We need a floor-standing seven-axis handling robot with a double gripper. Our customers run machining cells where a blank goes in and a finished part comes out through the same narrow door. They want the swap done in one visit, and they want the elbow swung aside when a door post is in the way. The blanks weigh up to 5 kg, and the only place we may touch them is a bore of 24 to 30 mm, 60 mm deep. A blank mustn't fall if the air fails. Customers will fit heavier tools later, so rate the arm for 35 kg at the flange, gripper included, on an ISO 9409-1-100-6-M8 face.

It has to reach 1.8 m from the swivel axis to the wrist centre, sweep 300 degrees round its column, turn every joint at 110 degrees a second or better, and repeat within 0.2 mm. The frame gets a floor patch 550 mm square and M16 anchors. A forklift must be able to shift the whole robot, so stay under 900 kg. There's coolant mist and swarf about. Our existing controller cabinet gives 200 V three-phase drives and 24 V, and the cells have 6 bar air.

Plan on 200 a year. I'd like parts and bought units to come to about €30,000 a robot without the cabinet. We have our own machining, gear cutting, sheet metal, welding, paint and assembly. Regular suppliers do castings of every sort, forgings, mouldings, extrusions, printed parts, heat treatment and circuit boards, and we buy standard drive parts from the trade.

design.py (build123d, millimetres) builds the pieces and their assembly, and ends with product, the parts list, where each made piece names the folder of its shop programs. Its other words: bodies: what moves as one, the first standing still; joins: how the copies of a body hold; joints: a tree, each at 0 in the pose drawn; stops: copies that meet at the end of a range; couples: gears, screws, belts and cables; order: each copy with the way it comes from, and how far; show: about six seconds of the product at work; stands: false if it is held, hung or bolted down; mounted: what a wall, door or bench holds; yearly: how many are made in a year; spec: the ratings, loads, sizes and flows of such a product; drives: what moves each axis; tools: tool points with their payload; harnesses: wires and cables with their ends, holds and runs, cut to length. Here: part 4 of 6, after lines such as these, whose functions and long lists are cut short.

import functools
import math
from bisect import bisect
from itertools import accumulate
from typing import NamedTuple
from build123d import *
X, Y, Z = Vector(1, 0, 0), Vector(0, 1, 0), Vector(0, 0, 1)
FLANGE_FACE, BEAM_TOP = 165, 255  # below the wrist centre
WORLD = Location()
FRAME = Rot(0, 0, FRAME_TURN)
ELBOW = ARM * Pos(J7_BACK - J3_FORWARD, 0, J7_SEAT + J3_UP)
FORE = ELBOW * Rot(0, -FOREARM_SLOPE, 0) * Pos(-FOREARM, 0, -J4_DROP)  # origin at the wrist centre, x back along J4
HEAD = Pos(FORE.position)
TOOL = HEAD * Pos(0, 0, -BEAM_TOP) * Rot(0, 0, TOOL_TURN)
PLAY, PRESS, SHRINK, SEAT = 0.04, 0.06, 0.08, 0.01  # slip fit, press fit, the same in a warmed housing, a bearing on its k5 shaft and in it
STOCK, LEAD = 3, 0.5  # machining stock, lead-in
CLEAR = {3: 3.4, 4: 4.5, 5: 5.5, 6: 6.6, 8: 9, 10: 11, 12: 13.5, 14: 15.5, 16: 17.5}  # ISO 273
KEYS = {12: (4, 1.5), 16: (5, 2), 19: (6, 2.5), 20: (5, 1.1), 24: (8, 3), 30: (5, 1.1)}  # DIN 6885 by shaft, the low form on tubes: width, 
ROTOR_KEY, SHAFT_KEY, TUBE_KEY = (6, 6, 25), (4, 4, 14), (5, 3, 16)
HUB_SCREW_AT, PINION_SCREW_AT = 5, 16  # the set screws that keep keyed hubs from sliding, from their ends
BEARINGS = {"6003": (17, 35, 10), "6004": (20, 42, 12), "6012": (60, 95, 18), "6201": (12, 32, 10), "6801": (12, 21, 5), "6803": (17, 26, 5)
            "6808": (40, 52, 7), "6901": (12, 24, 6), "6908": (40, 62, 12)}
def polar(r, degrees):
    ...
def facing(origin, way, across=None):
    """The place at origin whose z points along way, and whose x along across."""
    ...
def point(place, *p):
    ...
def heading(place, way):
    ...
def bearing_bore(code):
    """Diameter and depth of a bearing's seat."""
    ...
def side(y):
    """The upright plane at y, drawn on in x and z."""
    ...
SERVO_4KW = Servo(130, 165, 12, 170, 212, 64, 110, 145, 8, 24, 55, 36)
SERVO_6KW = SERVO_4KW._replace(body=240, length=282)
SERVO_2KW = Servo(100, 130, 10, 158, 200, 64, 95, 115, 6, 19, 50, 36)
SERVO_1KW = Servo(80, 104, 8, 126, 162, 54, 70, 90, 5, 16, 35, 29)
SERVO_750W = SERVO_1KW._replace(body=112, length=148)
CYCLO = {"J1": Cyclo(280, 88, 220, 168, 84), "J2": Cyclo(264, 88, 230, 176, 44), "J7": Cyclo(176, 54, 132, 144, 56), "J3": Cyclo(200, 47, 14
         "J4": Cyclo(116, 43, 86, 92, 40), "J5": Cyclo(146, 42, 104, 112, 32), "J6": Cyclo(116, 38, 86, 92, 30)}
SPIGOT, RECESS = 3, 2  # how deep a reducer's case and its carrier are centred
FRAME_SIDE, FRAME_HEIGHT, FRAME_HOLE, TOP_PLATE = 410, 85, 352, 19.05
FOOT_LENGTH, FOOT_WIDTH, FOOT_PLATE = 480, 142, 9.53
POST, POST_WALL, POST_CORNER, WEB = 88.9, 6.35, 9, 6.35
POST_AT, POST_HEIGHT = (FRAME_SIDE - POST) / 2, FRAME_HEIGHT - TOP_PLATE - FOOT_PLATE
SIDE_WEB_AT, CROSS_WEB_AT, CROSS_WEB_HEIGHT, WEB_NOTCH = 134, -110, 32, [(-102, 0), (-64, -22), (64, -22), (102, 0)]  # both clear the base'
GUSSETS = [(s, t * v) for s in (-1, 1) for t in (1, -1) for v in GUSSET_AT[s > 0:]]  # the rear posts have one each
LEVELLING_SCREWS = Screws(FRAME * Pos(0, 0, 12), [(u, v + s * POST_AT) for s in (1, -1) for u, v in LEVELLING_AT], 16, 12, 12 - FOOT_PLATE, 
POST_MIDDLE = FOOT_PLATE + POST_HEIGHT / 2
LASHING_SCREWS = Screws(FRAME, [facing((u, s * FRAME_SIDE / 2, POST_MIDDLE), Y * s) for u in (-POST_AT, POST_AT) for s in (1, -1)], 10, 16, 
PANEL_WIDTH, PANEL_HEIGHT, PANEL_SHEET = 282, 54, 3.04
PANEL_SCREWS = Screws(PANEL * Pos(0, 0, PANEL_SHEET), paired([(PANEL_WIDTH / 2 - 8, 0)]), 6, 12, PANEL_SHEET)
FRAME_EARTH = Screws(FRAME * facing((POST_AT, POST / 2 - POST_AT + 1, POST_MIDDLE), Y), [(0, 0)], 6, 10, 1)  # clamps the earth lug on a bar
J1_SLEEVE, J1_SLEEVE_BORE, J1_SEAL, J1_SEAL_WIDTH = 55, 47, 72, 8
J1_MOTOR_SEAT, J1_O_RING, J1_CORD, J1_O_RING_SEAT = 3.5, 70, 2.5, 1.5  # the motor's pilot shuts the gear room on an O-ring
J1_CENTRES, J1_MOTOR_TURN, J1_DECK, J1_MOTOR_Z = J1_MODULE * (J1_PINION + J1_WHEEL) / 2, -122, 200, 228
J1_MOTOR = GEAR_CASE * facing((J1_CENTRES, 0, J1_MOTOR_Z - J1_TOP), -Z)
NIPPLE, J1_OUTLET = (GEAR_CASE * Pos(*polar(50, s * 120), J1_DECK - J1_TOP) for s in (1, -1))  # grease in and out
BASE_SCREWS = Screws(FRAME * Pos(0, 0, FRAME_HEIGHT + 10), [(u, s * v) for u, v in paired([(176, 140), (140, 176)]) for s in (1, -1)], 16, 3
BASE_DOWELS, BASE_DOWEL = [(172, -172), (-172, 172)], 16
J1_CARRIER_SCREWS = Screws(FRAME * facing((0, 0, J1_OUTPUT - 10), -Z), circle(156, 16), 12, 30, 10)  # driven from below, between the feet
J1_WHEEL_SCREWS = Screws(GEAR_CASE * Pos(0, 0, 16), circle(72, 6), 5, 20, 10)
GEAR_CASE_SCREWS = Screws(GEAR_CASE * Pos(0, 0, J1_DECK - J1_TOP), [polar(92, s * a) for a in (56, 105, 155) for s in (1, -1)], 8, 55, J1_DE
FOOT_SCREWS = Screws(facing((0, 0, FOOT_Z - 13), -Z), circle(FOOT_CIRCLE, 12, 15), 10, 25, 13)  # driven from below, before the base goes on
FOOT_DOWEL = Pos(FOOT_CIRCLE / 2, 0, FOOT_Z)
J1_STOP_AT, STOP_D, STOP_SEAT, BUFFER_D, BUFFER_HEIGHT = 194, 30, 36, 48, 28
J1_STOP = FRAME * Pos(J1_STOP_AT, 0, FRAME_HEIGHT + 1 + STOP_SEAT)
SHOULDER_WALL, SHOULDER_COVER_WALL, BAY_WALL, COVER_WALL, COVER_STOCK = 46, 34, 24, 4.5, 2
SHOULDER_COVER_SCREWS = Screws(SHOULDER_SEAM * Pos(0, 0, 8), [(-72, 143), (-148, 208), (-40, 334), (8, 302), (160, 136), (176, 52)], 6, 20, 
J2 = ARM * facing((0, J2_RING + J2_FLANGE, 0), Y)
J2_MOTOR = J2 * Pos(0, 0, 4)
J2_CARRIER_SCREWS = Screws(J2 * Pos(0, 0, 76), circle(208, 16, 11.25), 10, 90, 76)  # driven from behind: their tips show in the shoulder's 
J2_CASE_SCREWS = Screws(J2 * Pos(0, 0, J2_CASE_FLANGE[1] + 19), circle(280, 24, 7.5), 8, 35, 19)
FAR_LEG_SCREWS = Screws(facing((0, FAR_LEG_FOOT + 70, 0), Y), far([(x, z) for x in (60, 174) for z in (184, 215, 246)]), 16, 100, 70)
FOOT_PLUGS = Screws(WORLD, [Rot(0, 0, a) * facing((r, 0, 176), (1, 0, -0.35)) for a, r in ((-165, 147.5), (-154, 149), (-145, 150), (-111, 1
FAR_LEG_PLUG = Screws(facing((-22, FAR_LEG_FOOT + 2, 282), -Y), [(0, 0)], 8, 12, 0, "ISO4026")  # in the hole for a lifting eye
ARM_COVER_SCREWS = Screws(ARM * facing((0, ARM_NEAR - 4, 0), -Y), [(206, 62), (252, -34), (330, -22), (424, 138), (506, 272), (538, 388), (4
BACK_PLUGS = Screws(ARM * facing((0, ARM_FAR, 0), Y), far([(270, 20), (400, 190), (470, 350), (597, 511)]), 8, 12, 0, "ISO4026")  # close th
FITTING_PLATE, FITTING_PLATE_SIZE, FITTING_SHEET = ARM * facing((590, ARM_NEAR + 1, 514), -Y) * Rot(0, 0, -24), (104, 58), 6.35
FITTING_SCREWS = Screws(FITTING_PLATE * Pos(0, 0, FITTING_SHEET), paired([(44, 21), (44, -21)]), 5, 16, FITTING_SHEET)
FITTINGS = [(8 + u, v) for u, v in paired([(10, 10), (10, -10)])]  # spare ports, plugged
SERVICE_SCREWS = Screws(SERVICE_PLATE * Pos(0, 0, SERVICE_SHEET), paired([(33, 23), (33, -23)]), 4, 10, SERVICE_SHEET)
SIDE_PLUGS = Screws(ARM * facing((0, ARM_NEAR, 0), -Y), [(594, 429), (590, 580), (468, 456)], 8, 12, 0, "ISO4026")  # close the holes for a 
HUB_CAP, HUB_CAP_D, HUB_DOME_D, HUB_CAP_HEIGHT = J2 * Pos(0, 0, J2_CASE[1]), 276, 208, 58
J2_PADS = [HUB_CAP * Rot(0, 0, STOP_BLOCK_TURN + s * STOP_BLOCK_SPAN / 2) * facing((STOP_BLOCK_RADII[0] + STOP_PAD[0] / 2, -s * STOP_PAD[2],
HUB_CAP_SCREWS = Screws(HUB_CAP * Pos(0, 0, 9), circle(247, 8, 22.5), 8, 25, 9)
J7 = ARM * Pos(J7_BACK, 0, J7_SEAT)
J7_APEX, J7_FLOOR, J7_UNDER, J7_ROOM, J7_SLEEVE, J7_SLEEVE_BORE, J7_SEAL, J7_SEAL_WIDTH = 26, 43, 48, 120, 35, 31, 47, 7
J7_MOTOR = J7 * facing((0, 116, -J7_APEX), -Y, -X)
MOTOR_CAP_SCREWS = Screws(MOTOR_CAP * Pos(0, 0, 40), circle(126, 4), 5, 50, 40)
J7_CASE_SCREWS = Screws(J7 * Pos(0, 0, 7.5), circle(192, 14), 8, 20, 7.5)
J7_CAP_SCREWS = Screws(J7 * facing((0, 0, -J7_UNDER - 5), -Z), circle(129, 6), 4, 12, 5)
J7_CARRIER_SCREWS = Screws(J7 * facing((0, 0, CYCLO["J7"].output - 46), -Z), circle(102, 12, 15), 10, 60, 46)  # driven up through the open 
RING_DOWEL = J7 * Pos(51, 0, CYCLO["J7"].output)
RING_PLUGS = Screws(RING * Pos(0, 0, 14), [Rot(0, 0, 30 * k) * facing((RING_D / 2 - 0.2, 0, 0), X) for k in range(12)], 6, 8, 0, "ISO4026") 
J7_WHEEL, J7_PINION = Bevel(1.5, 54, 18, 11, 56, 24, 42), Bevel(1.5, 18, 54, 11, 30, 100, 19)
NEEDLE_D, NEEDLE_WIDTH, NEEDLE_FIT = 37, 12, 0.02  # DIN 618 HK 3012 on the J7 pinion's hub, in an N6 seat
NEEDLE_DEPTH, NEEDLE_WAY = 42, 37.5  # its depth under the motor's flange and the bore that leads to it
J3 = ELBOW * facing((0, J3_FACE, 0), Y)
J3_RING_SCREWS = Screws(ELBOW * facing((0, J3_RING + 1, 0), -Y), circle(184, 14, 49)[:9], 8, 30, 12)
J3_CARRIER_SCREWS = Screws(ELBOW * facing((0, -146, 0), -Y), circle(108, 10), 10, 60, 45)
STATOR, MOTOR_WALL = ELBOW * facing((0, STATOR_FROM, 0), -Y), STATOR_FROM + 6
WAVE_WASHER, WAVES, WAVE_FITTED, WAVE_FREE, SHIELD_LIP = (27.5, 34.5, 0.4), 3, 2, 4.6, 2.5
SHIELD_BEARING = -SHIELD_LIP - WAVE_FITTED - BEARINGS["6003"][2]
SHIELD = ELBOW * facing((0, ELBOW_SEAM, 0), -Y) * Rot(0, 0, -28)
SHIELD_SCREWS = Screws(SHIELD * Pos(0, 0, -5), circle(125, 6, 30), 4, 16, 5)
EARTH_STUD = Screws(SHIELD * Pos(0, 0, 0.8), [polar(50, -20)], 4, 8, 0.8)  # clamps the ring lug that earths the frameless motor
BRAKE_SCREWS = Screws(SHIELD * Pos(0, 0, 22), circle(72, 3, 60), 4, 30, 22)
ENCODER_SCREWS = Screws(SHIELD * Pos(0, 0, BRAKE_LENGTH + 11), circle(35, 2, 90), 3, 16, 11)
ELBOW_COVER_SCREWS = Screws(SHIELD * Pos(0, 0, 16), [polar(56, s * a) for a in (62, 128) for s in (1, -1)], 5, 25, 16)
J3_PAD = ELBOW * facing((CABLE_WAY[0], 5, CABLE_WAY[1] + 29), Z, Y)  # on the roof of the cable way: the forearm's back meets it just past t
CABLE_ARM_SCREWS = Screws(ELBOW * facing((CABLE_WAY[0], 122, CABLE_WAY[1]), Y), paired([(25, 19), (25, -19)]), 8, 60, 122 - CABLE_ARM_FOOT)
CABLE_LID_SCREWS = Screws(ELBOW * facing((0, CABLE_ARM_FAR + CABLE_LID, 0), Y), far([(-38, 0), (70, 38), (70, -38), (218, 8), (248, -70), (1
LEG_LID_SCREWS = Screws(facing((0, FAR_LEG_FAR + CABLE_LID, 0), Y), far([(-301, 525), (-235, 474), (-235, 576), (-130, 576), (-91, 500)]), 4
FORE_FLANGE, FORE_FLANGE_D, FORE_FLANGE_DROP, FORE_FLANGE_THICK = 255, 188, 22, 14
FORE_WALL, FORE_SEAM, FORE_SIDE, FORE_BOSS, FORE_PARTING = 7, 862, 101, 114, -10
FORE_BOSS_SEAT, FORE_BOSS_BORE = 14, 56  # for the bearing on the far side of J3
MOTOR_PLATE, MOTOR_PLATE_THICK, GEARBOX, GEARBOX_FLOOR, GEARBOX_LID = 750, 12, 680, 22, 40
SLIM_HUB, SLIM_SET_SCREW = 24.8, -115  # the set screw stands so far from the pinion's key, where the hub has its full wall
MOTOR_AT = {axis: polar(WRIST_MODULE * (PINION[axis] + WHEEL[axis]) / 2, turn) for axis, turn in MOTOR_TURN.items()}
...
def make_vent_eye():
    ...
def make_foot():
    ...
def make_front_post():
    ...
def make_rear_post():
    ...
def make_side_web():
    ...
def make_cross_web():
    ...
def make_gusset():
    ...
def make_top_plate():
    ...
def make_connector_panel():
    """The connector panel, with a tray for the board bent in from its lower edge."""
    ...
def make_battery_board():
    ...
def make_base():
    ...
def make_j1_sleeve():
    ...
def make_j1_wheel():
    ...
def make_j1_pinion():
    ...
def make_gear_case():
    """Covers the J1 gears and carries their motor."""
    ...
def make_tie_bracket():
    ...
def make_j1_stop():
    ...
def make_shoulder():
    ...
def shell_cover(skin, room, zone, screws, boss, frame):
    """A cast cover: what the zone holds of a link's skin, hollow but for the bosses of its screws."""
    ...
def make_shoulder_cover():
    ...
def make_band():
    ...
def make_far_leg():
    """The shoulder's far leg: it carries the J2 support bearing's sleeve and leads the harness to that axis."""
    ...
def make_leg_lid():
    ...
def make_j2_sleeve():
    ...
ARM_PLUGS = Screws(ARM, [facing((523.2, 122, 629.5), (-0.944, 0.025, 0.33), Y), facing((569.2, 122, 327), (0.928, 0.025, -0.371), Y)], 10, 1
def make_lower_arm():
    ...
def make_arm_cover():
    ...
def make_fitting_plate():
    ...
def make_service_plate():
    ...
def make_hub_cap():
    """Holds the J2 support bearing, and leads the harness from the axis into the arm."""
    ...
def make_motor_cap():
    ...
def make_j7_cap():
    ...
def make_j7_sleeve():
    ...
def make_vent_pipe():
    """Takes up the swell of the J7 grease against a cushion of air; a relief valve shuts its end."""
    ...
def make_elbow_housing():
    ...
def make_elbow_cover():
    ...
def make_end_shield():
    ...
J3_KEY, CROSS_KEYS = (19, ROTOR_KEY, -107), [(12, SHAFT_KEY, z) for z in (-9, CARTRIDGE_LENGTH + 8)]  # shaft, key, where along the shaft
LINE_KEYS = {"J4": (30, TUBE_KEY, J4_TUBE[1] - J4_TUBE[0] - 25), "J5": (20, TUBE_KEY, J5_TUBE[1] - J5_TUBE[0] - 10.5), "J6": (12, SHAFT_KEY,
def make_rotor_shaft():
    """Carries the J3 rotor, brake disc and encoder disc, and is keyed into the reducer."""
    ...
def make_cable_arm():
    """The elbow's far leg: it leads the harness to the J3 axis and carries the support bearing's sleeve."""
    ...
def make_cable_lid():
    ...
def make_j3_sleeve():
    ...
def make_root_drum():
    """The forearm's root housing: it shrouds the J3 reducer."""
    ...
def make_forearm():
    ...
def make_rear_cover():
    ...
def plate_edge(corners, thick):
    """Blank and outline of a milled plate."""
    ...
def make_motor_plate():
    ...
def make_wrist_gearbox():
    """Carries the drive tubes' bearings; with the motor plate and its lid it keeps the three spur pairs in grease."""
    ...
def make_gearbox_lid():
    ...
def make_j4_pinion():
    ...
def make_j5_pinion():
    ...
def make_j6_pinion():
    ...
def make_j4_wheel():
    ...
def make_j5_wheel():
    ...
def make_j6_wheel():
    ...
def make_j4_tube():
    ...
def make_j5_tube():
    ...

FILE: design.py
@piece(LINE["J6"] * Pos(0, 0, J6_SHAFT[0]))
def make_j6_shaft():
    length = J6_SHAFT[1] - J6_SHAFT[0]
    with BuildPart() as shaft:
        turned(stepped([(12 - PLAY / 2, 0, 58), (J6_BAR, 58, length - 29), (12 + SEAT, length - 29, length)], lead=0))
        flat(12, -8, 20)
        keyseat(*LINE_KEYS["J6"])
    return shaft.part


# ================================================================ wrist
@functools.cache
def j4_housing_casting():
    r, front = J4_HOUSING_D / 2, FORE_FLANGE - FORE_FLANGE_THICK
    with BuildPart() as casting:
        loft([pear(r, 36, 64, Plane(facing((J4_NOSE, 0, 0), X, -Z))), pear(r + 1.2, 47, 55, Plane(facing((front, 0, 0), X, -Z)))])
        add(spun(stepped([(FORE_FLANGE_D, -1, FORE_FLANGE_THICK + STOCK)], lead=2), facing((front, 0, -FORE_FLANGE_DROP), X)))
        add([rod(FORE.inverse() * WRIST_GLAND, 36, -24, 2), rod(FORE.inverse() * CLAMP_POST, 28, -10, 2)])
        add(spun(stepped([(110, J4_NOSE, J4_FACE - STOCK), (80, J4_FACE - STOCK, 260)], lead=0), facing((0, 0, 0), X)), mode=Mode.SUBTRACT)
        add(prism(oblong(-24, 24, -12, 12, 11), 192, 260, facing((0, 0, CHANNEL_AT), X)), mode=Mode.SUBTRACT)
    return casting.part


@piece(FORE)
def make_j4_housing():
    with BuildPart() as housing:
        add(j4_housing_casting())
        faced(disc(facing((FORE_FLANGE, 0, -FORE_FLANGE_DROP), X), FORE_FLANGE_D + 2), X)
        holes_for(J4_CASE_SCREWS, 9)
        threads_for(UNION_SCREWS)
        reamed([local(WRIST_DOWELS[0])], 8, 8.5)
        slotted(local(WRIST_DOWELS[1]), 8, 8.5)
        bored(facing((J4_NOSE, 0, 0), -X), CYCLO["J4"].case + 1, J4_FACE - J4_NOSE)
        bored(local(J4), CYCLO["J4"].spigot, SPIGOT, lead=LEAD)
        holes_for(WRIST_SCREWS, 62)
        spotted([local(WRIST_GLAND)], 40, 14)
        tapped([local(WRIST_GLAND)], 20, 30)
        spotted([local(CLAMP_POST)], 30, 3)
        threads_for(CLAMP_POST_SCREW, 10)
    return housing.part


@functools.cache
def wrist_casting():
    neck = facing((0, 0, 0), X)
    with BuildPart() as casting:
        extrude(pear(HEAD_D / 2, NECK_R, CROSS_AT, side(CHEEK_NEAR - 2)), CHEEK_THICK + 4, dir=Y)
        extrude(outline(WRIST_BLOCK, side(CHEEK_NEAR + 6)), CHEEK_FAR + STOCK - CHEEK_NEAR - 6, dir=Y)
        add(spun([(0, 150), (48, 150), (57, 166), (57, WRIST_BACK + 5), (0, WRIST_BACK + 5)], neck))
        start, end = Vector(WRIST_BACK, *polar(LINE_AT + 1, LINE_TURN)), Vector(108, CHEEK_NEAR, 38)
        way = rod(facing(start, end - start), LINE_WAY, -16, (end - start).length + 12)
        add([rod(facing((CROSS_AT, 0, 0), Y), 42, -100, 100), rod(neck, 40, CROSS_AT, 200), way], mode=Mode.SUBTRACT)
    return casting.part


@piece(FORE)
def make_wrist_body():
    back, near, other = facing((WRIST_BACK, 0, 0), X), facing((CROSS_AT, CHEEK_NEAR, 0), -Y), facing((CROSS_AT, CHEEK_FAR, 0), Y)
    with BuildPart() as wrist:
        add(wrist_casting())
        faced(disc(near, 440), -Y)
        bored(near, 48.5, 90)
        bored(near, CARTRIDGE_D, local(CROSS["J5"]).position.Y - CHEEK_NEAR, lead=LEAD)
        bored(facing((0, CHEEK_NEAR, 0), -Y), 52, CHEEK_THICK + 3)
        holes_for(J5_RING_SCREWS, 3)
        threads_for(SIDE_COVER_SCREWS)
        tapped([local(TIE_POSTS[1])], 4, 8.4)
        threads_for(NEAR_IDLER_SCREW, CHEEK_THICK + STOCK)
        faced(disc(other, 150), Y)
        bored(other, 48.5, 60)
        bored(other, CARTRIDGE_D, CHEEK_FAR - local(CROSS["J6"]).position.Y, lead=LEAD)
        bored(local(J5), HEAD_D + 6, 0, 3)
        bored(local(J5), CYCLO["J5"].spigot, SPIGOT)
        threads_for(CHEEK_SCREWS)
        faced(disc(back * Pos(0, 0, RECESS), 120), X)
        bored(back * Pos(0, 0, RECESS), CYCLO["J4"].carrier, RECESS, lead=LEAD)
        bored(back, 48.4, WRIST_BACK - CROSS_AT - 4)
        bored(back, *bearing_bore("6808"))
        nose = facing((CROSS_AT - J6_DRIVER.back, 0, 0), X)
        bored(nose, 22, 1.5, 14)
        bored(nose, bearing_bore("6803")[0], 0, 14)
        threads_for(J4_CARRIER_SCREWS)
        threads_for(GREASE_PLUGS, 25.5, only=slice(2, 4))
        threads_for(CARTRIDGE_SCREWS, 10, 15)
    return wrist.part


@piece(FORE * facing((0, CHEEK_FAR, 0), Y))
def make_far_cheek():
    with BuildPart() as cheek:
        billet((-80, CROSS_AT + NECK_R + 2), (-80, 80), (0, CHEEK_THICK))
        profiled(pear(HEAD_D / 2 - 2, NECK_R, CROSS_AT), Z, CHEEK_THICK)
        bored(Pos(CROSS_AT, 0, CHEEK_THICK), CARTRIDGE_D + 0.1, CHEEK_THICK + 0.5)
        holes_for(CHEEK_SCREWS, 8)
        threads_for(FAR_COVER_SCREWS, CHEEK_THICK)
        threads_for(FAR_IDLER_SCREW, CHEEK_THICK)
        threads_for(CHEEK_PLUG, above=1)
        bored(Pos(0, 0, CHEEK_THICK), 48.5, CHEEK_THICK + 0.5)
        bored(facing((0, 0, 0), -Z), bearing_bore("6808")[0], 9, lead=LEAD)
    return cheek.part


@piece(CROSS["J5"] * Rot(0, 0, -90))
def make_cartridge():
    seat, width = bearing_bore("6201")
    with BuildPart() as cartridge:
        turned(stepped([(CARTRIDGE_D - PLAY, 0, CARTRIDGE_LENGTH)], [(seat, 0, width), (CARTRIDGE_BORE, width, CARTRIDGE_LENGTH - width), (seat, CARTRIDGE_LENGTH - width, CARTRIDGE_LENGTH)], 0.3))
        spotted([local(CARTRIDGE_SCREWS.places[0]) * Pos(0, 0, -CARTRIDGE_SCREWS.length)], CARTRIDGE_SCREWS.size + 0.1, 4)
    return cartridge.part


@piece()
def make_cross_shaft():
    with BuildPart() as shaft:
        turned(stepped([(12 - PLAY / 2, -18, 0), (12 + SEAT, 0, CARTRIDGE_LENGTH), (12 - PLAY / 2, CARTRIDGE_LENGTH, CARTRIDGE_LENGTH + PULLEY_HUB + PULLEY_FACE)]))
        for seat in CROSS_KEYS:
            keyseat(*seat)
        tapped([Pos(0, 0, CARTRIDGE_LENGTH + PULLEY_HUB + PULLEY_FACE)], KEEPER_SCREWS.size, 8.4)
    return shaft.part


@piece()
def make_belt_keeper():
    with BuildPart() as keeper:
        with BuildSketch():
            Circle(KEEPER_D / 2)
        extrude(amount=KEEPER_THICK)
        countersunk([Pos(0, 0, KEEPER_THICK)], KEEPER_SCREWS.size, KEEPER_THICK)
    return keeper.part


SIDE_COVER_ROWS = [(177, 9, 10), (174, 19, 19), (165, 33, 27), (150, 44, 30), (128, 50, 32), (80, 53, 44), (30, 55, 60), (0, 56, 64)]  # x, half height, bulge


def side_cover_skin(wall=0.0, first=0):
    return flow([(x, -half, x, half, -16, bulge, 2, 3.5, -4) for x, half, bulge in SIDE_COVER_ROWS[first:]], wall, (56, 2, 3.5), side(CHEEK_NEAR), 3)


@functools.cache
def side_cover_casting():
    return shell_cover(side_cover_skin(), side_cover_skin(COVER_WALL, 2), beyond(facing((0, CHEEK_NEAR + COVER_STOCK, 0), -Y)), SIDE_COVER_SCREWS, 15, FORE)


@piece(FORE)
def make_side_cover():
    with BuildPart() as cover:
        add(side_cover_casting())
        faced(disc(facing((0, CHEEK_NEAR, 0), Y), 400), Y)
        holes_from_behind(SIDE_COVER_SCREWS, 56)
    return cover.part


def pan(inset, height, edge):
    with BuildPart() as solid:
        extrude(pear(HEAD_D / 2 - 2 - inset, NECK_R - inset, CROSS_AT, Plane.XY.offset(-COVER_STOCK)), height + COVER_STOCK, dir=Z, taper=2)
        fillet(solid.edges().group_by(Axis.Z)[-1], edge)
    return solid.part


@functools.cache
def far_cover_casting():
    return shell_cover(pan(0, FAR_COVER_HEIGHT, 10), pan(COVER_WALL, FAR_COVER_HEIGHT - 4, 6), beyond(WORLD, -3), FAR_COVER_SCREWS, 15, make_far_cover.place)


@piece(FORE * facing((0, CHEEK_FAR + CHEEK_THICK, 0), Y))
def make_far_cover():
    with BuildPart() as cover:
        add(far_cover_casting())
        faced(disc(WORLD, 400), -Z)
        holes_from_behind(FAR_COVER_SCREWS, FAR_COVER_HEIGHT - 7)
    return cover.part


@piece(HEAD)
def make_head():
    r, w, near, other, end = HEAD_D / 2, HEAD_WIDTH / 2, CHEEK_NEAR + CHEEK_THICK + 3, CHEEK_FAR - 2, CHEEK_FAR + CHEEK_THICK
    edge = [(-w, -HEAD_FOOT, 1), (w, -HEAD_FOOT, 1), (w, -56, 14), (r, -27, 72), (r, r, r - 0.5), (-r, r, r - 0.5), (-r, -27, 72), (-w, -56, 14)]
    face, foot, nose = facing((0, J5_OUTPUT, 0), -Y), local(J6), facing((0, end, 0), Y)
    with BuildPart() as head:
        billet((-r - 2, r + 2), (near, end), (-HEAD_FOOT - 2, r + 2))
        profiled(outline(edge, side(2)), -Y, 2 - near)
        bored(facing((0, near, 0), -Y), CYCLO["J5"].case + 2, J5_OUTPUT - RECESS - near)
        bored(face * Pos(0, 0, RECESS), CYCLO["J5"].carrier, RECESS, lead=LEAD)
        bored(face, 50, AXLE_MITRE.back - J5_OUTPUT)
        bored(facing((0, AXLE_MITRE.back, 0), -Y), *bearing_bore("6201"))
        threads_for(J5_CARRIER_SCREWS)
        profiled(disc(facing((0, other + 4, 0), Y), BEARINGS["6808"][0]), Y, end - other - 4)
        profiled(disc(facing((0, other, 0), Y), 43.5), Y, 4)
        profiled(outline(edge, side(1)), Y, other - 1)
        bored(nose, CARTRIDGE_BORE, 23)
        bored(nose, *bearing_bore("6201"), lead=LEAD)
        bored(foot, CYCLO["J6"].spigot, SPIGOT, lead=LEAD)
        bored(foot * Pos(0, 0, -SPIGOT), 49, HEAD_FOOT - SPIGOT)
        bored(facing((0, 0, 24), -Z), STEM_D, STEM_TOP - 24)
        threads_for(J6_CASE_SCREWS)
        holes_for(STEM_SCREW, 9)
        threads_for(GREASE_PLUGS, only=slice(4, 6))
        drilled([local(p) for p in GREASE_PLUGS.places[4:6]], 5, 42)
    return head.part


@piece(HEAD * facing((0, J5_OUTPUT, 0), -Y))
def make_j5_sleeve():
    with BuildPart() as sleeve:
        turned(stepped([(50 + SHRINK, -5, 0), (14, 0, 79)], [(J5_SLEEVE_BORE, -5, 79)], 0.3))
    return sleeve.part


@piece(CLAMP_POST)
def make_clamp_post():
    with BuildPart() as pillar:
        turned(stepped([(CLAMP_POST_D, 0, CLAMP_POST_LENGTH)], [(CLEAR[8], 0, CLAMP_POST_SCREW.grip), (14, CLAMP_POST_SCREW.grip, CLAMP_POST_LENGTH)]))
        tapped([local(CLAMP_SEATS["wrist"])], CLAMP_STUD, 9)
    return pillar.part


@piece()
def make_clamp_spacer():
    with BuildPart() as spacer:
        turned([(CLEAR[CLAMP_STUD] / 2, 0), (12, 0), (17, 5), (17, CLAMP_SPACER - 6), (11, CLAMP_SPACER), (CLEAR[CLAMP_STUD] / 2, CLAMP_SPACER)])
    return spacer.part


# ================================================================ flange and gripper
TOOL_DOWEL = FLANGE * Pos(*polar(ISO_CIRCLE / 2, 90))
NECK_PORT = FLANGE * radial(112, 68, 12)  # a spare port, with no hose behind it


@piece(FLANGE)
def make_tool_flange():
    with BuildPart() as flange:
        turned(stepped([(FLANGE_D, -FLANGE_THICK, -ISO_STEP), (ISO_OUTSIDE - PLAY, -ISO_STEP, 0)], [(CYCLO["J6"].carrier, -FLANGE_THICK, RECESS - FLANGE_THICK), (STEM_SEAL, RECESS - FLANGE_THICK, -6), (ISO_RECESS, -6, 0)], 1))
        holes_for(FLANGE_SCREWS, 10)
        holes_for(BUMPER_SCREWS, 23 - ISO_STEP)
        threads_for(ADAPTER_SCREWS)
        reamed([local(TOOL_DOWEL)], ISO_DOWEL, 8)
    return flange.part


@piece(FLANGE * facing((0, 0, -FLANGE_THICK), -Z))
def make_bumper_ring():
    with BuildPart() as ring:
        turned(stepped([(BUMPER_D - 3, 0, 15), (BUMPER_D, 15, BUMPER_HEIGHT)], [(CYCLO["J6"].case + 6, 0, BUMPER_HEIGHT)], 3))
        threads_for(BUMPER_SCREWS)
    return ring.part


@piece(FLANGE)
def make_tool_adapter():
    r, pilot, h = FLANGE_D / 2, (ISO_RECESS - PLAY) / 2, ADAPTER_HEIGHT
    with BuildPart() as adapter:
        turned([(23, -5), (pilot - LEAD, -5), (pilot, LEAD - 5), (pilot, 0), (r - 1, 0), (r, 1), (r - 2, 10), (r - 9, 26), (60, h), (23.5, h), (23, h - LEAD)])
        holes_for(ADAPTER_SCREWS, 21)
        threads_for(BEAM_SCREWS)
        threads_for(SWIVEL_SCREWS)
        slotted(local(TOOL_DOWEL) * facing((0, 0, 0), -Z, Y), ISO_DOWEL, 8.5)
    return adapter.part


@piece(FLANGE * Pos(0, 0, ADAPTER_HEIGHT))
def make_gripper_neck():
    h = BEAM_TOP - FLANGE_FACE - ADAPTER_HEIGHT
    with BuildPart() as neck:
        turned([(33.5, 0), (54, 0), (55, 14), (62, 40), (62, h - 1), (61, h), (33.05, h), (33.05, LEAD)])
        holes_for(BEAM_SCREWS, start=14)
        spotted([local(NECK_PORT)], 30, 8)
        tapped([local(NECK_PORT)], 10, 26)
    return neck.part


@piece(TOOL)
def make_beam():
    half = BEAM_WIDTH / 2
    with BuildPart() as beam:
        billet((BEAM_FROM - 2, BEAM_TO + 2), (-half - 2, half + 2), (-BEAM_HEIGHT, 0))
        profiled(outline(oblong(BEAM_FROM, BEAM_TO, -half, half, 6), Plane.XY.offset(-BEAM_HEIGHT)), Z, BEAM_HEIGHT)
        drilled([Pos(u, 0, 0) for u in (0, *GRIPPER_AT)], 24, BEAM_HEIGHT + 0.5)
        threads_for(CYLINDER_SCREWS)
        holes_for(BRACKET_SCREWS._replace(grip=BEAM_HEIGHT - 7), 8)
        pocket(outline(oblong(-72, 108, -13, 13, 10), Plane.XY.offset(-8)), -Z, BEAM_HEIGHT - 8)
        holes_for(BEAM_SCREWS._replace(grip=14), 27)
        threads_for(VALVE_SCREWS)
        for pad in REST_PADS:
            pocket(outline(oblong(-REST_PAD[0] / 2, REST_PAD[0] / 2, -REST_PAD[1] / 2, REST_PAD[1] / 2, 6.5), Plane(local(pad)), -0.5), -Y, 3)
        threads_for(REST_PAD_SCREWS)
    return beam.part


@piece()
def make_rest_pad():
    with BuildPart() as pad:
        with BuildSketch():
            RectangleRounded(*REST_PAD[:2], 6.5)
        extrude(amount=REST_PAD[2])
        drilled([Pos(*p, REST_PAD[2]) for p in REST_PAD_HOLES], CLEAR[REST_PAD_SCREWS.size], REST_PAD[2] + 0.5)
    return pad.part


@piece(GRIPPERS[0] * Pos(0, 0, -GUIDE_UNDER))
def make_rod_guide():
    with BuildPart() as guide:
        plate_edge(oblong(-28, 42, -JAW_WIDTH / 2 - 2, JAW_WIDTH / 2 + 2, 8), GUIDE_HEIGHT)
        reamed([Pos(0, 0, GUIDE_HEIGHT)], ROD_BUSH, GUIDE_HEIGHT + 1)
        holes_for(BRACKET_SCREWS, start=BEAM_HEIGHT - 7, only=slice(2))
    return guide.part


def gripper_side(k):
    """Where the flat side of a gripper's bracket and jaw lies."""
    return GRIPPERS[k] * facing((0, JAW_WIDTH / 2, -GUIDE_UNDER), -Y)


def fixed_jaw(k):
    drop, nose = FINGER_DROP[k], -SHANK_LENGTH / 2
    with BuildPart() as bracket:
        plate_edge([(nose, -drop - ANVIL, 3), (48, -drop - ANVIL, 6), (50 + drop / 3, 6 - drop, 6), (42, 0, 1), (SPINE_AT, 0, 1), (SPINE_AT, -drop - SHANK, 6.5), (nose, -drop - SHANK, 1)], JAW_WIDTH)
        threads_for(BRACKET_SCREWS, only=slice(2 * k, 2 * k + 2))
        tapped([local(SENSORS[k])], 8, 44, 2, SENSOR_PITCH)
        spotted([local(SENSOR_NUTS[k])], 20, 20)
        tapped([local(p) * facing((0, 0, FINGER_SPLIT / 2 - ANVIL), -Z) for p in FINGER_SCREWS.places[4 * k:4 * k + 2]], FINGER_SCREWS.size, ANVIL - SHANK + 2)
    return bracket.part


def sliding_jaw(k):
    low, nose = SHANK - FINGER_DROP[k], -SHANK_LENGTH / 2
    with BuildPart() as jaw:
        plate_edge([(nose, low, 1), (SPINE_AT - 0.1, low, 1), (SPINE_AT - 0.1, -JAW_TOP, 1), (nose, -JAW_TOP, 3)], JAW_WIDTH)
        holes_for(JAW_SCREWS, -low - JAW_TOP - JAW_SCREWS.grip + 1, only=slice(k, k + 1))
        threads_for(FINGER_SCREWS, only=slice(4 * k + 2, 4 * k + 4))
    return jaw.part


@piece(gripper_side(0))
def make_short_bracket():
    return fixed_jaw(0)


@piece(gripper_side(1))
def make_long_bracket():
    return fixed_jaw(1)


@piece(gripper_side(0))
def make_short_jaw():
    return sliding_jaw(0)


@piece(gripper_side(1))
def make_long_jaw():
    return sliding_jaw(1)


@piece(FINGERS[0])
def make_finger():
    r = FINGER_D / 2
    with BuildPart() as finger:
        turned([(0, 0), (r - LEAD, 0), (r, LEAD), (r, KNURL[1]), (r - 1.5, FINGER_LENGTH - 3), (r - 4.5, FINGER_LENGTH), (0, FINGER_LENGTH)])
        flat(FINGER_D, -12, SHANK_LENGTH + 0.5, r - SHANK)
        flat(FINGER_D, -12, FINGER_LENGTH + 12, r + FINGER_SPLIT / 2, 180)
        countersunk([local(p) for p in FINGER_SCREWS.places[:2]], FINGER_SCREWS.size, SHANK)
    return finger.part


# ================================================================ where the drive parts sit
def on_j4(x):
    return FORE * facing((x, 0, 0), X)


def at_apex(frame, hub, across):
    return frame * facing((0, 0, 0), -hub, across)


def on_key(hub, bore, z=HUB_SCREW_AT, length=5):
    """A set screw in a hub, its tip on the key."""
    return hub * radial(bore + 2 * KEYS[bore][1] + 2 * length, z)


APEX, J7_MESH = FORE * Pos(CROSS_AT, 0, 0), J7 * Pos(0, 0, -J7_APEX)
SHAFTS = [CROSS["J5"], CROSS["J6"], HEAD * facing((0, AXLE_MITRE.back, 0), Y, -Z)]
BEVELS = {"J7 wheel": at_apex(J7_MESH, Z, Y), "J7 pinion": at_apex(J7_MESH, Y, -X), "J5 driver": at_apex(APEX, X, -Y), "J5 mitre": at_apex(APEX, -Y, X),
          "J6 driver": at_apex(APEX, -X, Y), "J6 mitre": at_apex(APEX, Y, X), "axle": at_apex(HEAD, Y, -Z), "head": at_apex(HEAD, -Z, Y)}
SHAFT_PULLEYS, TUBE_PULLEY = [p * Pos(0, 0, CARTRIDGE_LENGTH) for p in SHAFTS], J5 * facing((0, 0, -4), -Z)
PULLEY_HUBS = {"Shaft pulley": (12, 26), "Tube pulley": (20, 32)}  # bore and hub
WRIST_BELTS = [FORE * facing(point(FORE.inverse() * p, -CROSS_AT / 2, 0, PULLEY_HUB + PULLEY_FACE / 2), -Y) for p in SHAFT_PULLEYS[:2]]
SHAFT_KEYS = [*(p * key_place(*seat) for p in SHAFTS for seat in CROSS_KEYS), make_j6_shaft.place * key_place(*LINE_KEYS["J6"])]
TUBE_KEYS = [make_j4_tube.place * key_place(*LINE_KEYS["J4"]), make_j5_tube.place * key_place(*LINE_KEYS["J5"])]
BEARING_SEATS = {  # place, shaft, housing
    "6201": [(p * Pos(0, 0, z), f"Cross shaft-{k + 1}", housing) for k, (p, housing) in enumerate(zip(SHAFTS, ("Cartridge-1", "Cartridge-2", "Head-1"))) for z in (0, CARTRIDGE_LENGTH - BEARINGS["6201"][2])],
    "6901": [(on_j4(MOTOR_PLATE), "J6 shaft-1", "Motor plate-1")],
    "6908": [(ELBOW * facing((0, FORE_BOSS - FORE_BOSS_SEAT, 0), Y), "J3 sleeve-1", "Forearm-1")],
    "6808": [(on_j4(WRIST_BACK - 7), "J5 driver-1", "Wrist body-1"), (HEAD * facing((0, CHEEK_FAR + 2, 0), Y), "Head-1", "Far cheek-1")],
    "6801": [(on_j4(J5_TUBE[0] - 6), "J6 shaft-1", "J5 driver-1")],  # its seals shut the J5 tube off from the bevels' grease
    "6803": [(on_j4(CROSS_AT - J6_DRIVER.back), "J6 driver-1", "Wrist body-1")],
    "6804": [(on_j4(GEARBOX + GEARBOX_FLOOR - 7), "J5 tube-1", "Wrist gearbox-1")],
    "6805": [(FORE * facing((GEARBOX, *MOTOR_AT["J4"]), X), "J4 pinion-1", "Wrist gearbox-1")],
    "6806": [(on_j4(GEARBOX), "J4 tube-1", "Wrist gearbox-1")],
    "6012": [(HUB_CAP * Pos(0, 0, HUB_CAP_HEIGHT - BEARINGS["6012"][2]), "J2 sleeve-1", "Hub cap-1")],
    "6004": [(SHIELD * Pos(0, 0, -82), "Rotor shaft-1", "Elbow housing-1")],
    "6003": [(SHIELD * Pos(0, 0, SHIELD_BEARING), "Rotor shaft-1", "End shield-1")]}

SET_SCREWS = {  # by the hub that each one keeps from sliding
    "J1 pinion-1": on_key(make_j1_pinion.place, SERVO_4KW.shaft, 38), "J4 wheel-1": on_key(make_j4_wheel.place, 30), "J5 wheel-1": on_key(make_j5_wheel.place, 20), "J6 wheel-1": on_key(make_j6_wheel.place, 12),
    **{name: make.place * radial(SERVO_1KW.shaft - PLAY / 2 + 10, PINION_SCREW_AT, SLIM_SET_SCREW) for name, make in (("J4 pinion-1", make_j4_pinion), ("J5 pinion-1", make_j5_pinion))},
    "J6 pinion-1": on_key(make_j6_pinion.place, SERVO_750W.shaft, PINION_SCREW_AT),
    **{f"Shaft pulley-{k + 1}": on_key(p, 12) for k, p in enumerate(SHAFT_PULLEYS)}, "Tube pulley-1": on_key(TUBE_PULLEY, 20),
    **{name: on_key(BEVELS[key], gear.bore, 7 - gear.back) for name, key, gear in
       (("J7 pinion-1", "J7 pinion", J7_PINION), ("J5 mitre-1", "J5 mitre", J5_MITRE), ("J6 mitre-1", "J6 mitre", J6_MITRE), ("Axle mitre-1", "axle", AXLE_MITRE), ("Head mitre-1", "head", HEAD_MITRE))}}
RAISED = Pos(0, 0, CLAMP_SPACER)


def placed(make):
    return make.place * make()


if __name__ == "__main__":
    assembly = Compound(children=[
        *[FRAME * Pos(0, s * POST_AT) * make_foot() for s in (1, -1)],  # Foot
        *[FRAME * facing((-POST_AT, s * POST_AT, POST_MIDDLE), Z * s) * make_front_post() for s in (1, -1)],  # Front post
        *[FRAME * facing((POST_AT, s * POST_AT, POST_MIDDLE), Z * s) * make_rear_post() for s in (1, -1)],  # Rear post
        *[FRAME * facing((0, s * SIDE_WEB_AT, FOOT_PLATE), Y * s, X * -s) * make_side_web() for s in (1, -1)],  # Side web
        FRAME * facing((CROSS_WEB_AT, 0, FOOT_PLATE), X) * make_cross_web(),  # Cross web-1
        *[FRAME * facing((s * FRAME_SIDE / 2, v + s * WEB / 2, FOOT_PLATE), Y * -s, X * s) * make_gusset() for s, v in GUSSETS],  # Gusset
        placed(make_top_plate),  # Top plate-1
        placed(make_connector_panel),  # Connector panel-1
        *[p * Pos(0, 0, -1.6 - STANDOFF) * make_round(((4.2, 0, STANDOFF),), ((3, 0, STANDOFF),), 0) for p in BOARD_SCREWS.places],  # Standoff
        placed(make_battery_board),  # Battery board-1
        placed(make_power_socket),  # Power socket-1
        *[p * make_fitting(10, 10, 14, 16, 13, 6) for p in (AIR_INLET, NECK_PORT * Pos(0, 0, 2))],  # Air fitting
        AIR_INLET * Pos(0, 0, -PANEL_SHEET - 5) * make_thin_nut(10),  # Fitting nut-1
        *[FRAME * Pos(*p, FRAME_HEIGHT - 16) * make_dowel(BASE_DOWEL, 32) for p in BASE_DOWELS],  # Base dowel
        placed(make_base),  # Base-1
        placed(make_j1_sleeve),  # J1 sleeve-1
        placed(make_j1_stop),  # J1 stop-1
        J1_STOP * make_round(((BUFFER_D, 0, BUFFER_HEIGHT),), ((STOP_D + 4, 0, BUFFER_HEIGHT),), 1),  # J1 buffer-1
        placed(make_j1_case),  # J1 reducer case-1
        placed(make_j1_carrier),  # J1 reducer carrier-1
        placed(make_j1_input),  # J1 reducer input-1
        placed(make_j1_wheel),  # J1 wheel-1
        placed(make_j1_pinion),  # J1 pinion-1
        placed(make_gear_case),  # Gear case-1
        *[p * make_tie_bracket() for p in TIE_BRACKETS],  # Tie bracket
        Pos(0, 0, J1_DECK - J1_SEAL_WIDTH) * make_lip_seal(J1_SLEEVE, J1_SEAL, J1_SEAL_WIDTH),  # J1 lip seal-1
        J1_MOTOR * Pos(0, 0, (SPIGOT + J1_MOTOR_SEAT + J1_O_RING_SEAT) / 2) * make_o_ring(J1_O_RING, J1_CORD),  # J1 O-ring-1
        J1_MOTOR * make_motor_case(SERVO_4KW),  # J1 motor-1
        J1_MOTOR * make_motor_rotor(SERVO_4KW),  # J1 rotor-1
        placed(make_shoulder),  # Shoulder-1
        placed(make_shoulder_cover),  # Shoulder cover-1
        placed(make_band),  # Band-1
        placed(make_far_leg),  # Far leg-1
        *[p * make_stop_pad() for p in (*J2_PADS, J3_PAD)],  # Stop pad
        placed(make_leg_lid),  # Leg lid-1
        placed(make_j2_sleeve),  # J2 sleeve-1
        J2_MOTOR * make_motor_case(SERVO_6KW),  # J2 motor-1
        J2_MOTOR * make_motor_rotor(SERVO_6KW),  # J2 rotor-1
        placed(make_j2_case),  # J2 reducer case-1
        placed(make_j2_carrier),  # J2 reducer carrier-1
        J2 * make_keyed_input("J2", SERVO_6KW.shaft, 9),  # J2 reducer input-1
        placed(make_lower_arm),  # Lower arm-1
        placed(make_arm_cover),  # Arm cover-1
        placed(make_hub_cap),  # Hub cap-1
        placed(make_motor_cap),  # Motor cap-1
        placed(make_fitting_plate),  # Fitting plate-1
        placed(make_service_plate),  # Service plate-1
        *[FITTING_PLATE * Pos(*p, FITTING_SHEET) * make_fitting(10, 6, 14, 9, 11) for p in FITTINGS],  # Port plug
        J7_MOTOR * make_motor_case(SERVO_2KW),  # J7 motor-1
        J7_MOTOR * make_motor_rotor(SERVO_2KW),  # J7 rotor-1
        BEVELS["J7 pinion"] * make_bevel(J7_PINION, "blind key"),  # J7 pinion-1
        J7_MOTOR * Pos(0, 0, NEEDLE_DEPTH) * make_round(((NEEDLE_D, 0, NEEDLE_WIDTH),), ((J7_PINION.hub + PLAY, 0, NEEDLE_WIDTH),)),  # Needle bearing-1
        BEVELS["J7 wheel"] * make_bevel(J7_WHEEL, "press"),  # J7 wheel-1
        placed(make_j7_case),  # J7 reducer case-1
        placed(make_j7_carrier),  # J7 reducer carrier-1
        placed(make_j7_input),  # J7 reducer input-1
        placed(make_j7_cap),  # J7 cap-1
        placed(make_j7_sleeve),  # J7 sleeve-1
        J7 * Pos(0, 0, CYCLO["J7"].length - J7_SEAL_WIDTH) * make_lip_seal(J7_SLEEVE, J7_SEAL, J7_SEAL_WIDTH),  # J7 lip seal-1
        placed(make_vent_pipe),  # Vent pipe-1
        VENT_EYE * make_vent_eye(),  # Vent eye-1
        J7 * Pos(VENT_PIPE[-1][0], VENT_AT, VENT_PIPE[-1][1]) * make_round(((VENT_D - 2 - PLAY, -6, 0), (8, 0, 7))),  # Relief valve-1
        placed(make_elbow_housing),  # Elbow housing-1
        placed(make_elbow_cover),  # Elbow cover-1
        STATOR * make_j3_stator(),  # J3 stator-1
        STATOR * make_j3_rotor(),  # J3 rotor-1
        placed(make_rotor_shaft),  # Rotor shaft-1
        SHIELD * key_place(*J3_KEY) * make_key(ROTOR_KEY),  # Key-1
        placed(make_end_shield),  # End shield-1
        SHIELD * facing((0, 0, -SHIELD_LIP), -Z) * make_wave_washer(),  # Wave washer-1
        placed(make_brake),  # J3 brake-1
        placed(make_brake_disc),  # J3 brake disc-1
        placed(make_encoder),  # J3 encoder-1
        make_encoder.place * make_round(((24, 2.1, 9.9),), ((8, 2.1, 9.9),)),  # J3 encoder disc-1
        placed(make_j3_case),  # J3 reducer case-1
        placed(make_j3_carrier),  # J3 reducer carrier-1
        facing(J3.position, Y, heading(SHIELD, X)) * make_keyed_input("J3", 19),  # J3 reducer input-1
        placed(make_cable_arm),  # Cable arm-1
        placed(make_cable_lid),  # Cable lid-1
        placed(make_j3_sleeve),  # J3 sleeve-1
        placed(make_root_drum),  # Root drum-1
        placed(make_forearm),  # Forearm-1
        placed(make_rear_cover),  # Rear cover-1
        placed(make_motor_plate),  # Motor plate-1
        placed(make_wrist_gearbox),  # Wrist gearbox-1
        placed(make_gearbox_lid),  # Gearbox lid-1
        *[p * Pos(0, 0, -6) * make_dowel(GEARBOX_DOWEL, 12) for p in GEARBOX_DOWELS],  # Gearbox dowel
        on_j4(GEARBOX - LID_ROOM) * Rot(180, 0, 0) * make_lip_seal(30, J4_SEAL, J4_SEAL_WIDTH),  # J4 lip seal-1
        TOP_PLUG * make_round(((32, -6, 0), (38, 0, 2))),  # Top plug-1
        *[WRIST_MOTOR[axis] * make_motor_case(SERVO_1KW) for axis in ("J4", "J5")],  # Wrist motor
        *[WRIST_ROTOR[axis] * make_motor_rotor(SERVO_1KW) for axis in ("J4", "J5")],  # Wrist rotor
        WRIST_MOTOR["J6"] * make_motor_case(SERVO_750W),  # J6 motor-1
        WRIST_ROTOR["J6"] * make_motor_rotor(SERVO_750W),  # J6 rotor-1
        placed(make_j4_pinion),  # J4 pinion-1
        placed(make_j4_wheel),  # J4 wheel-1
        placed(make_j4_tube),  # J4 tube-1
        placed(make_j5_tube),  # J5 tube-1
        placed(make_j6_shaft),  # J6 shaft-1
        *[on_j4(x) * make_round(((STEADY_D, 0, STEADY_LENGTH),), ((J6_BAR + PLAY, 0, STEADY_LENGTH),), 0.3) for x in STEADY_AT],  # Steady bush
        placed(make_j5_pinion),  # J5 pinion-1
        placed(make_j5_wheel),  # J5 wheel-1
        placed(make_j6_pinion),  # J6 pinion-1
        placed(make_j6_wheel),  # J6 wheel-1
        on_j4(J6_WHEEL_AT - THRUST_THICK) * make_round(((THRUST_D, 0, THRUST_THICK),), ((THRUST_BORE, 0, THRUST_THICK),), 0.3),  # Thrust washer-1
        *[p * make_key(SHAFT_KEY) for p in SHAFT_KEYS],  # Shaft key
        *[p * make_key(TUBE_KEY) for p in TUBE_KEYS],  # Tube key
        *[p * make_pulley(*PULLEY_HUBS["Shaft pulley"]) for p in SHAFT_PULLEYS],  # Shaft pulley
        TUBE_PULLEY * make_pulley(*PULLEY_HUBS["Tube pulley"]),  # Tube pulley-1
        *[p * make_belt() for p in WRIST_BELTS],  # Wrist belt
        *[p * make_idler_eccentric() for p in IDLERS],  # Idler eccentric
        *[p * make_idler_roller() for p in IDLERS],  # Idler roller
        FAR_IDLER_SCREW.places[0] * Pos(0, 0, -FAR_IDLER_SCREW.grip) * make_round(((20, 0, IDLER_SPACER),), ((6.4, 0, IDLER_SPACER),)),  # Idler spacer-1
        placed(make_j4_housing),  # J4 housing-1
        *[p * Pos(0, 0, -8) * make_dowel(8, 16) for p in (*WRIST_DOWELS, TOOL_DOWEL, FOOT_DOWEL, RING_DOWEL)],  # Dowel
        placed(make_union_stator),  # Union stator-1
        placed(make_union_rotor),  # Union rotor-1
        placed(make_j4_case),  # J4 reducer case-1
        placed(make_j4_carrier),  # J4 reducer carrier-1
        placed(make_j4_input),  # J4 reducer input-1
        placed(make_wrist_body),  # Wrist body-1
        placed(make_far_cheek),  # Far cheek-1
        placed(make_side_cover),  # Side cover-1
        placed(make_far_cover),  # Far cover-1
        *[p * Rot(0, 0, turn) * make_cartridge() for p, turn in zip(SHAFTS, (-90, 90))],  # Cartridge
        *[p * make_cross_shaft() for p in SHAFTS],  # Cross shaft
        BEVELS["J5 driver"] * make_bevel(J5_DRIVER, "flat", 0.5, "6801", J5_JOURNAL),  # J5 driver-1
        BEVELS["J5 mitre"] * make_bevel(J5_MITRE, "key"),  # J5 mitre-1
        BEVELS["J6 driver"] * make_bevel(J6_DRIVER, "flat", 0.5, journal=J6_JOURNAL),  # J6 driver-1
        BEVELS["J6 mitre"] * make_bevel(J6_MITRE, "key"),  # J6 mitre-1
        BEVELS["axle"] * make_bevel(AXLE_MITRE, "key"),  # Axle mitre-1
        BEVELS["head"] * make_bevel(HEAD_MITRE, "key", 0.5),  # Head mitre-1
        placed(make_j5_case),  # J5 reducer case-1
        placed(make_j5_carrier),  # J5 reducer carrier-1
        placed(make_j5_input),  # J5 reducer input-1
        placed(make_head),  # Head-1
        placed(make_j5_sleeve),  # J5 sleeve-1
        placed(make_j6_case),  # J6 reducer case-1
        placed(make_j6_carrier),  # J6 reducer carrier-1
        placed(make_j6_input),  # J6 reducer input-1
        placed(make_swivel_stem),  # Swivel stem-1
        placed(make_swivel_body),  # Swivel body-1
        placed(make_lead_seal),  # Lead seal-1
        FLANGE * Pos(0, 0, -6 - STEM_SEAL_WIDTH) * make_lip_seal(STEM_D - PLAY, STEM_SEAL, STEM_SEAL_WIDTH),  # Stem seal-1
        placed(make_tool_flange),  # Tool flange-1
        placed(make_bumper_ring),  # Bumper ring-1
        placed(make_tool_adapter),  # Tool adapter-1
        placed(make_gripper_neck),  # Gripper neck-1
        NECK_PORT * make_round(((29, 0, 2),), ((10.2, 0, 2),)),  # Port washer-1
        placed(make_beam),  # Beam-1
        placed(make_valves),  # Valve block-1
        SILENCER.seat * make_fitting(SILENCER.size, SILENCER.length, 13, 22, 11),  # Silencer-1
        *[p * make_rest_pad() for p in REST_PADS],  # Rest pad
        *[p * make_cylinder() for p in GRIPPERS],  # Cylinder
        *[p * make_piston() for p in GRIPPERS],  # Piston
        *[p * Pos(0, 0, -GUIDE_UNDER) * make_rod_guide() for p in GRIPPERS],  # Rod guide
        *[p * Pos(0, 0, -GUIDE_UNDER) * make_round(((ROD_BUSH, 0, 12),), ((ROD_D, 0, 12),), 0.3) for p in GRIPPERS],  # Rod bush
        placed(make_short_bracket),  # Short bracket-1
        placed(make_long_bracket),  # Long bracket-1
        placed(make_short_jaw),  # Short jaw-1
        placed(make_long_jaw),  # Long jaw-1
        *[p * make_finger() for p in FINGERS],  # Finger
        *[p * make_round(((8, -SENSOR_LENGTH, -0.5),)) for p in SENSORS],  # Jaw sensor
        *[p * make_thin_nut(8) for p in SENSOR_NUTS],  # Sensor nut
        *[p * make_conduit_gland() for p in (FOOT_GLAND, LEG_GLAND)],  # Conduit gland
        WRIST_GLAND * make_conduit_elbow(),  # Conduit elbow-1
        *[CLAMP_SEATS[name] * make_conduit_clamp(CLAMP_STUD) for name in ("drum", "tube")],  # Conduit clamp
        *[CLAMP_SEATS[name] * RAISED * make_conduit_clamp(CLAMP_STUD + CLAMP_SPACER) for name in ("root", "wrist")],  # Raised clamp
        *[CLAMP_SEATS[name] * make_clamp_spacer() for name in ("root", "wrist")],  # Clamp spacer
        *[p * make_tie_post(4, 7, 25) for p in TIE_POSTS],  # Tie post
        LONG_TIE_POST * make_tie_post(6, 10, 120),  # Long tie post-1
        placed(make_clamp_post),  # Clamp post-1
        *[p * make_round(((36, -12, 0), (44, 0, 4)), ((29, -12, 4),), 1) for p in (ARM_GROMMET, HUB_GROMMET)],  # Arm grommet
        TAIL_GROMMET * make_round(((18, -6, 0), (24, 0, 3)), ((13, -6, 3),), 1),  # Tail grommet-1
        *[p * make_fitting(8, 6, 9, 11, 6.5) for p in (NIPPLE, GEARBOX_NIPPLE)],  # Grease nipple
        *[p * Pos(0, 0, -KEEPER_THICK) * make_belt_keeper() for p in KEEPER_SCREWS.places],  # Belt keeper
        *[p * make_inner_ring("6003") for p, *_ in BEARING_SEATS["6003"]],  # 6003 inner ring
        *[p * make_outer_ring("6003") for p, *_ in BEARING_SEATS["6003"]],  # 6003 outer ring
        *[p * make_inner_ring("6004") for p, *_ in BEARING_SEATS["6004"]],  # 6004 inner ring
        *[p * make_outer_ring("6004") for p, *_ in BEARING_SEATS["6004"]],  # 6004 outer ring
        *[p * make_inner_ring("6012") for p, *_ in BEARING_SEATS["6012"]],  # 6012 inner ring
        *[p * make_outer_ring("6012") for p, *_ in BEARING_SEATS["6012"]],  # 6012 outer ring
        *[p * make_inner_ring("6201") for p, *_ in BEARING_SEATS["6201"]],  # 6201 inner ring
        *[p * make_outer_ring("6201") for p, *_ in BEARING_SEATS["6201"]],  # 6201 outer ring
        *[p * make_inner_ring("6801") for p, *_ in BEARING_SEATS["6801"]],  # 6801 inner ring
        *[p * make_outer_ring("6801") for p, *_ in BEARING_SEATS["6801"]],  # 6801 outer ring
        *[p * make_inner_ring("6803") for p, *_ in BEARING_SEATS["6803"]],  # 6803 inner ring
        *[p * make_outer_ring("6803") for p, *_ in BEARING_SEATS["6803"]],  # 6803 outer ring
        *[p * make_inner_ring("6804") for p, *_ in BEARING_SEATS["6804"]],  # 6804 inner ring
        *[p * make_outer_ring("6804") for p, *_ in BEARING_SEATS["6804"]],  # 6804 outer ring
        *[p * make_inner_ring("6805") for p, *_ in BEARING_SEATS["6805"]],  # 6805 inner ring
        *[p * make_outer_ring("6805") for p, *_ in BEARING_SEATS["6805"]],  # 6805 outer ring
        *[p * make_inner_ring("6806") for p, *_ in BEARING_SEATS["6806"]],  # 6806 inner ring
        *[p * make_outer_ring("6806") for p, *_ in BEARING_SEATS["6806"]],  # 6806 outer ring
        *[p * make_inner_ring("6808") for p, *_ in BEARING_SEATS["6808"]],  # 6808 inner ring
        *[p * make_outer_ring("6808") for p, *_ in BEARING_SEATS["6808"]],  # 6808 outer ring
        *[p * make_inner_ring("6901") for p, *_ in BEARING_SEATS["6901"]],  # 6901 inner ring
        *[p * make_outer_ring("6901") for p, *_ in BEARING_SEATS["6901"]],  # 6901 outer ring
        *[p * make_inner_ring("6908") for p, *_ in BEARING_SEATS["6908"]],  # 6908 inner ring
        *[p * make_outer_ring("6908") for p, *_ in BEARING_SEATS["6908"]],  # 6908 outer ring
        *[p * make_screw("ISO4026", 4, 5) for p in SET_SCREWS.values()],  # Set screw
        *fitted(LEVELLING_SCREWS),  # Levelling screw
        *fitted(LASHING_SCREWS),  # Lashing screw
        *fitted(PANEL_SCREWS),  # Panel screw
        *fitted(FRAME_EARTH),  # Frame earth stud
        *fitted(BOARD_SCREWS),  # Board screw
        *fitted(SOCKET_SCREWS),  # Socket screw
        *fitted(BASE_SCREWS),  # Base screw
        *fitted(J1_CARRIER_SCREWS),  # J1 carrier screw
        *fitted(J1_WHEEL_SCREWS),  # J1 wheel screw
        *fitted(GEAR_CASE_SCREWS),  # Gear case screw
        *fitted(TIE_SCREWS),  # Tie screw
        *fitted(MOTOR_SCREWS["J1"]),  # J1 motor screw
        *fitted(FOOT_SCREWS),  # Foot screw
        *fitted(FOOT_PLUGS),  # Foot plug
        *fitted(FAR_LEG_SCREWS),  # Far leg screw
        *fitted(FAR_LEG_PLUG),  # Far leg plug
        *fitted(LEG_LID_SCREWS),  # Leg lid screw
        *fitted(SHOULDER_COVER_SCREWS),  # Shoulder cover screw
        *fitted(MOTOR_SCREWS["J2"]),  # J2 motor screw
        *fitted(J2_CASE_SCREWS),  # J2 case screw
        *fitted(J2_CARRIER_SCREWS),  # J2 carrier screw
        *fitted(HUB_CAP_SCREWS),  # Hub cap screw
        *fitted(ARM_COVER_SCREWS),  # Arm cover screw
        *fitted(FITTING_SCREWS),  # Fitting screw
        *fitted(SERVICE_SCREWS),  # Service screw
        *fitted(SIDE_PLUGS),  # Side plug
        *fitted(ARM_PLUGS),  # Arm plug
        *fitted(BACK_PLUGS),  # Back plug
        *fitted(MOTOR_SCREWS["J7"]),  # J7 motor screw
        *fitted(MOTOR_CAP_SCREWS),  # Motor cap screw
        *fitted(J7_CASE_SCREWS),  # J7 case screw
        *fitted(J7_CARRIER_SCREWS),  # J7 carrier screw
        *fitted(J7_CAP_SCREWS),  # J7 cap screw
        *fitted(RING_PLUGS),  # Ring plug

        *fitted(J3_RING_SCREWS),  # J3 ring screw
        *fitted(J3_CARRIER_SCREWS),  # J3 carrier screw
        *fitted(SHIELD_SCREWS),  # Shield screw
        *fitted(BRAKE_SCREWS),  # Brake screw
        *fitted(EARTH_STUD),  # Earth stud
        *fitted(ENCODER_SCREWS),  # Encoder screw
        *fitted(ELBOW_COVER_SCREWS),  # Elbow cover screw
        *fitted(CABLE_ARM_SCREWS),  # Cable arm screw
        *fitted(CABLE_LID_SCREWS),  # Cable lid screw
        *fitted(PLATE_SCREWS),  # Plate screw
        *fitted(GEARBOX_SCREWS),  # Gearbox screw
        *fitted(GEARBOX_PLUGS),  # Gearbox plug
        *fitted(MOTOR_SCREWS["J4"]),  # J4 motor screw
        *fitted(MOTOR_SCREWS["J5"]),  # J5 motor screw
        *fitted(MOTOR_SCREWS["J6"]),  # J6 motor screw
        *fitted(REAR_COVER_SCREWS),  # Rear cover screw
        *fitted(WRIST_SCREWS),  # Wrist screw
        *fitted(J4_CASE_SCREWS),  # J4 case screw
        *fitted(J4_CARRIER_SCREWS),  # J4 carrier screw
        *fitted(UNION_SCREWS),  # Union screw
        *fitted(CLAMP_POST_SCREW),  # Clamp post screw
        *fitted(J5_RING_SCREWS),  # J5 ring screw
        *fitted(J5_CARRIER_SCREWS),  # J5 carrier screw
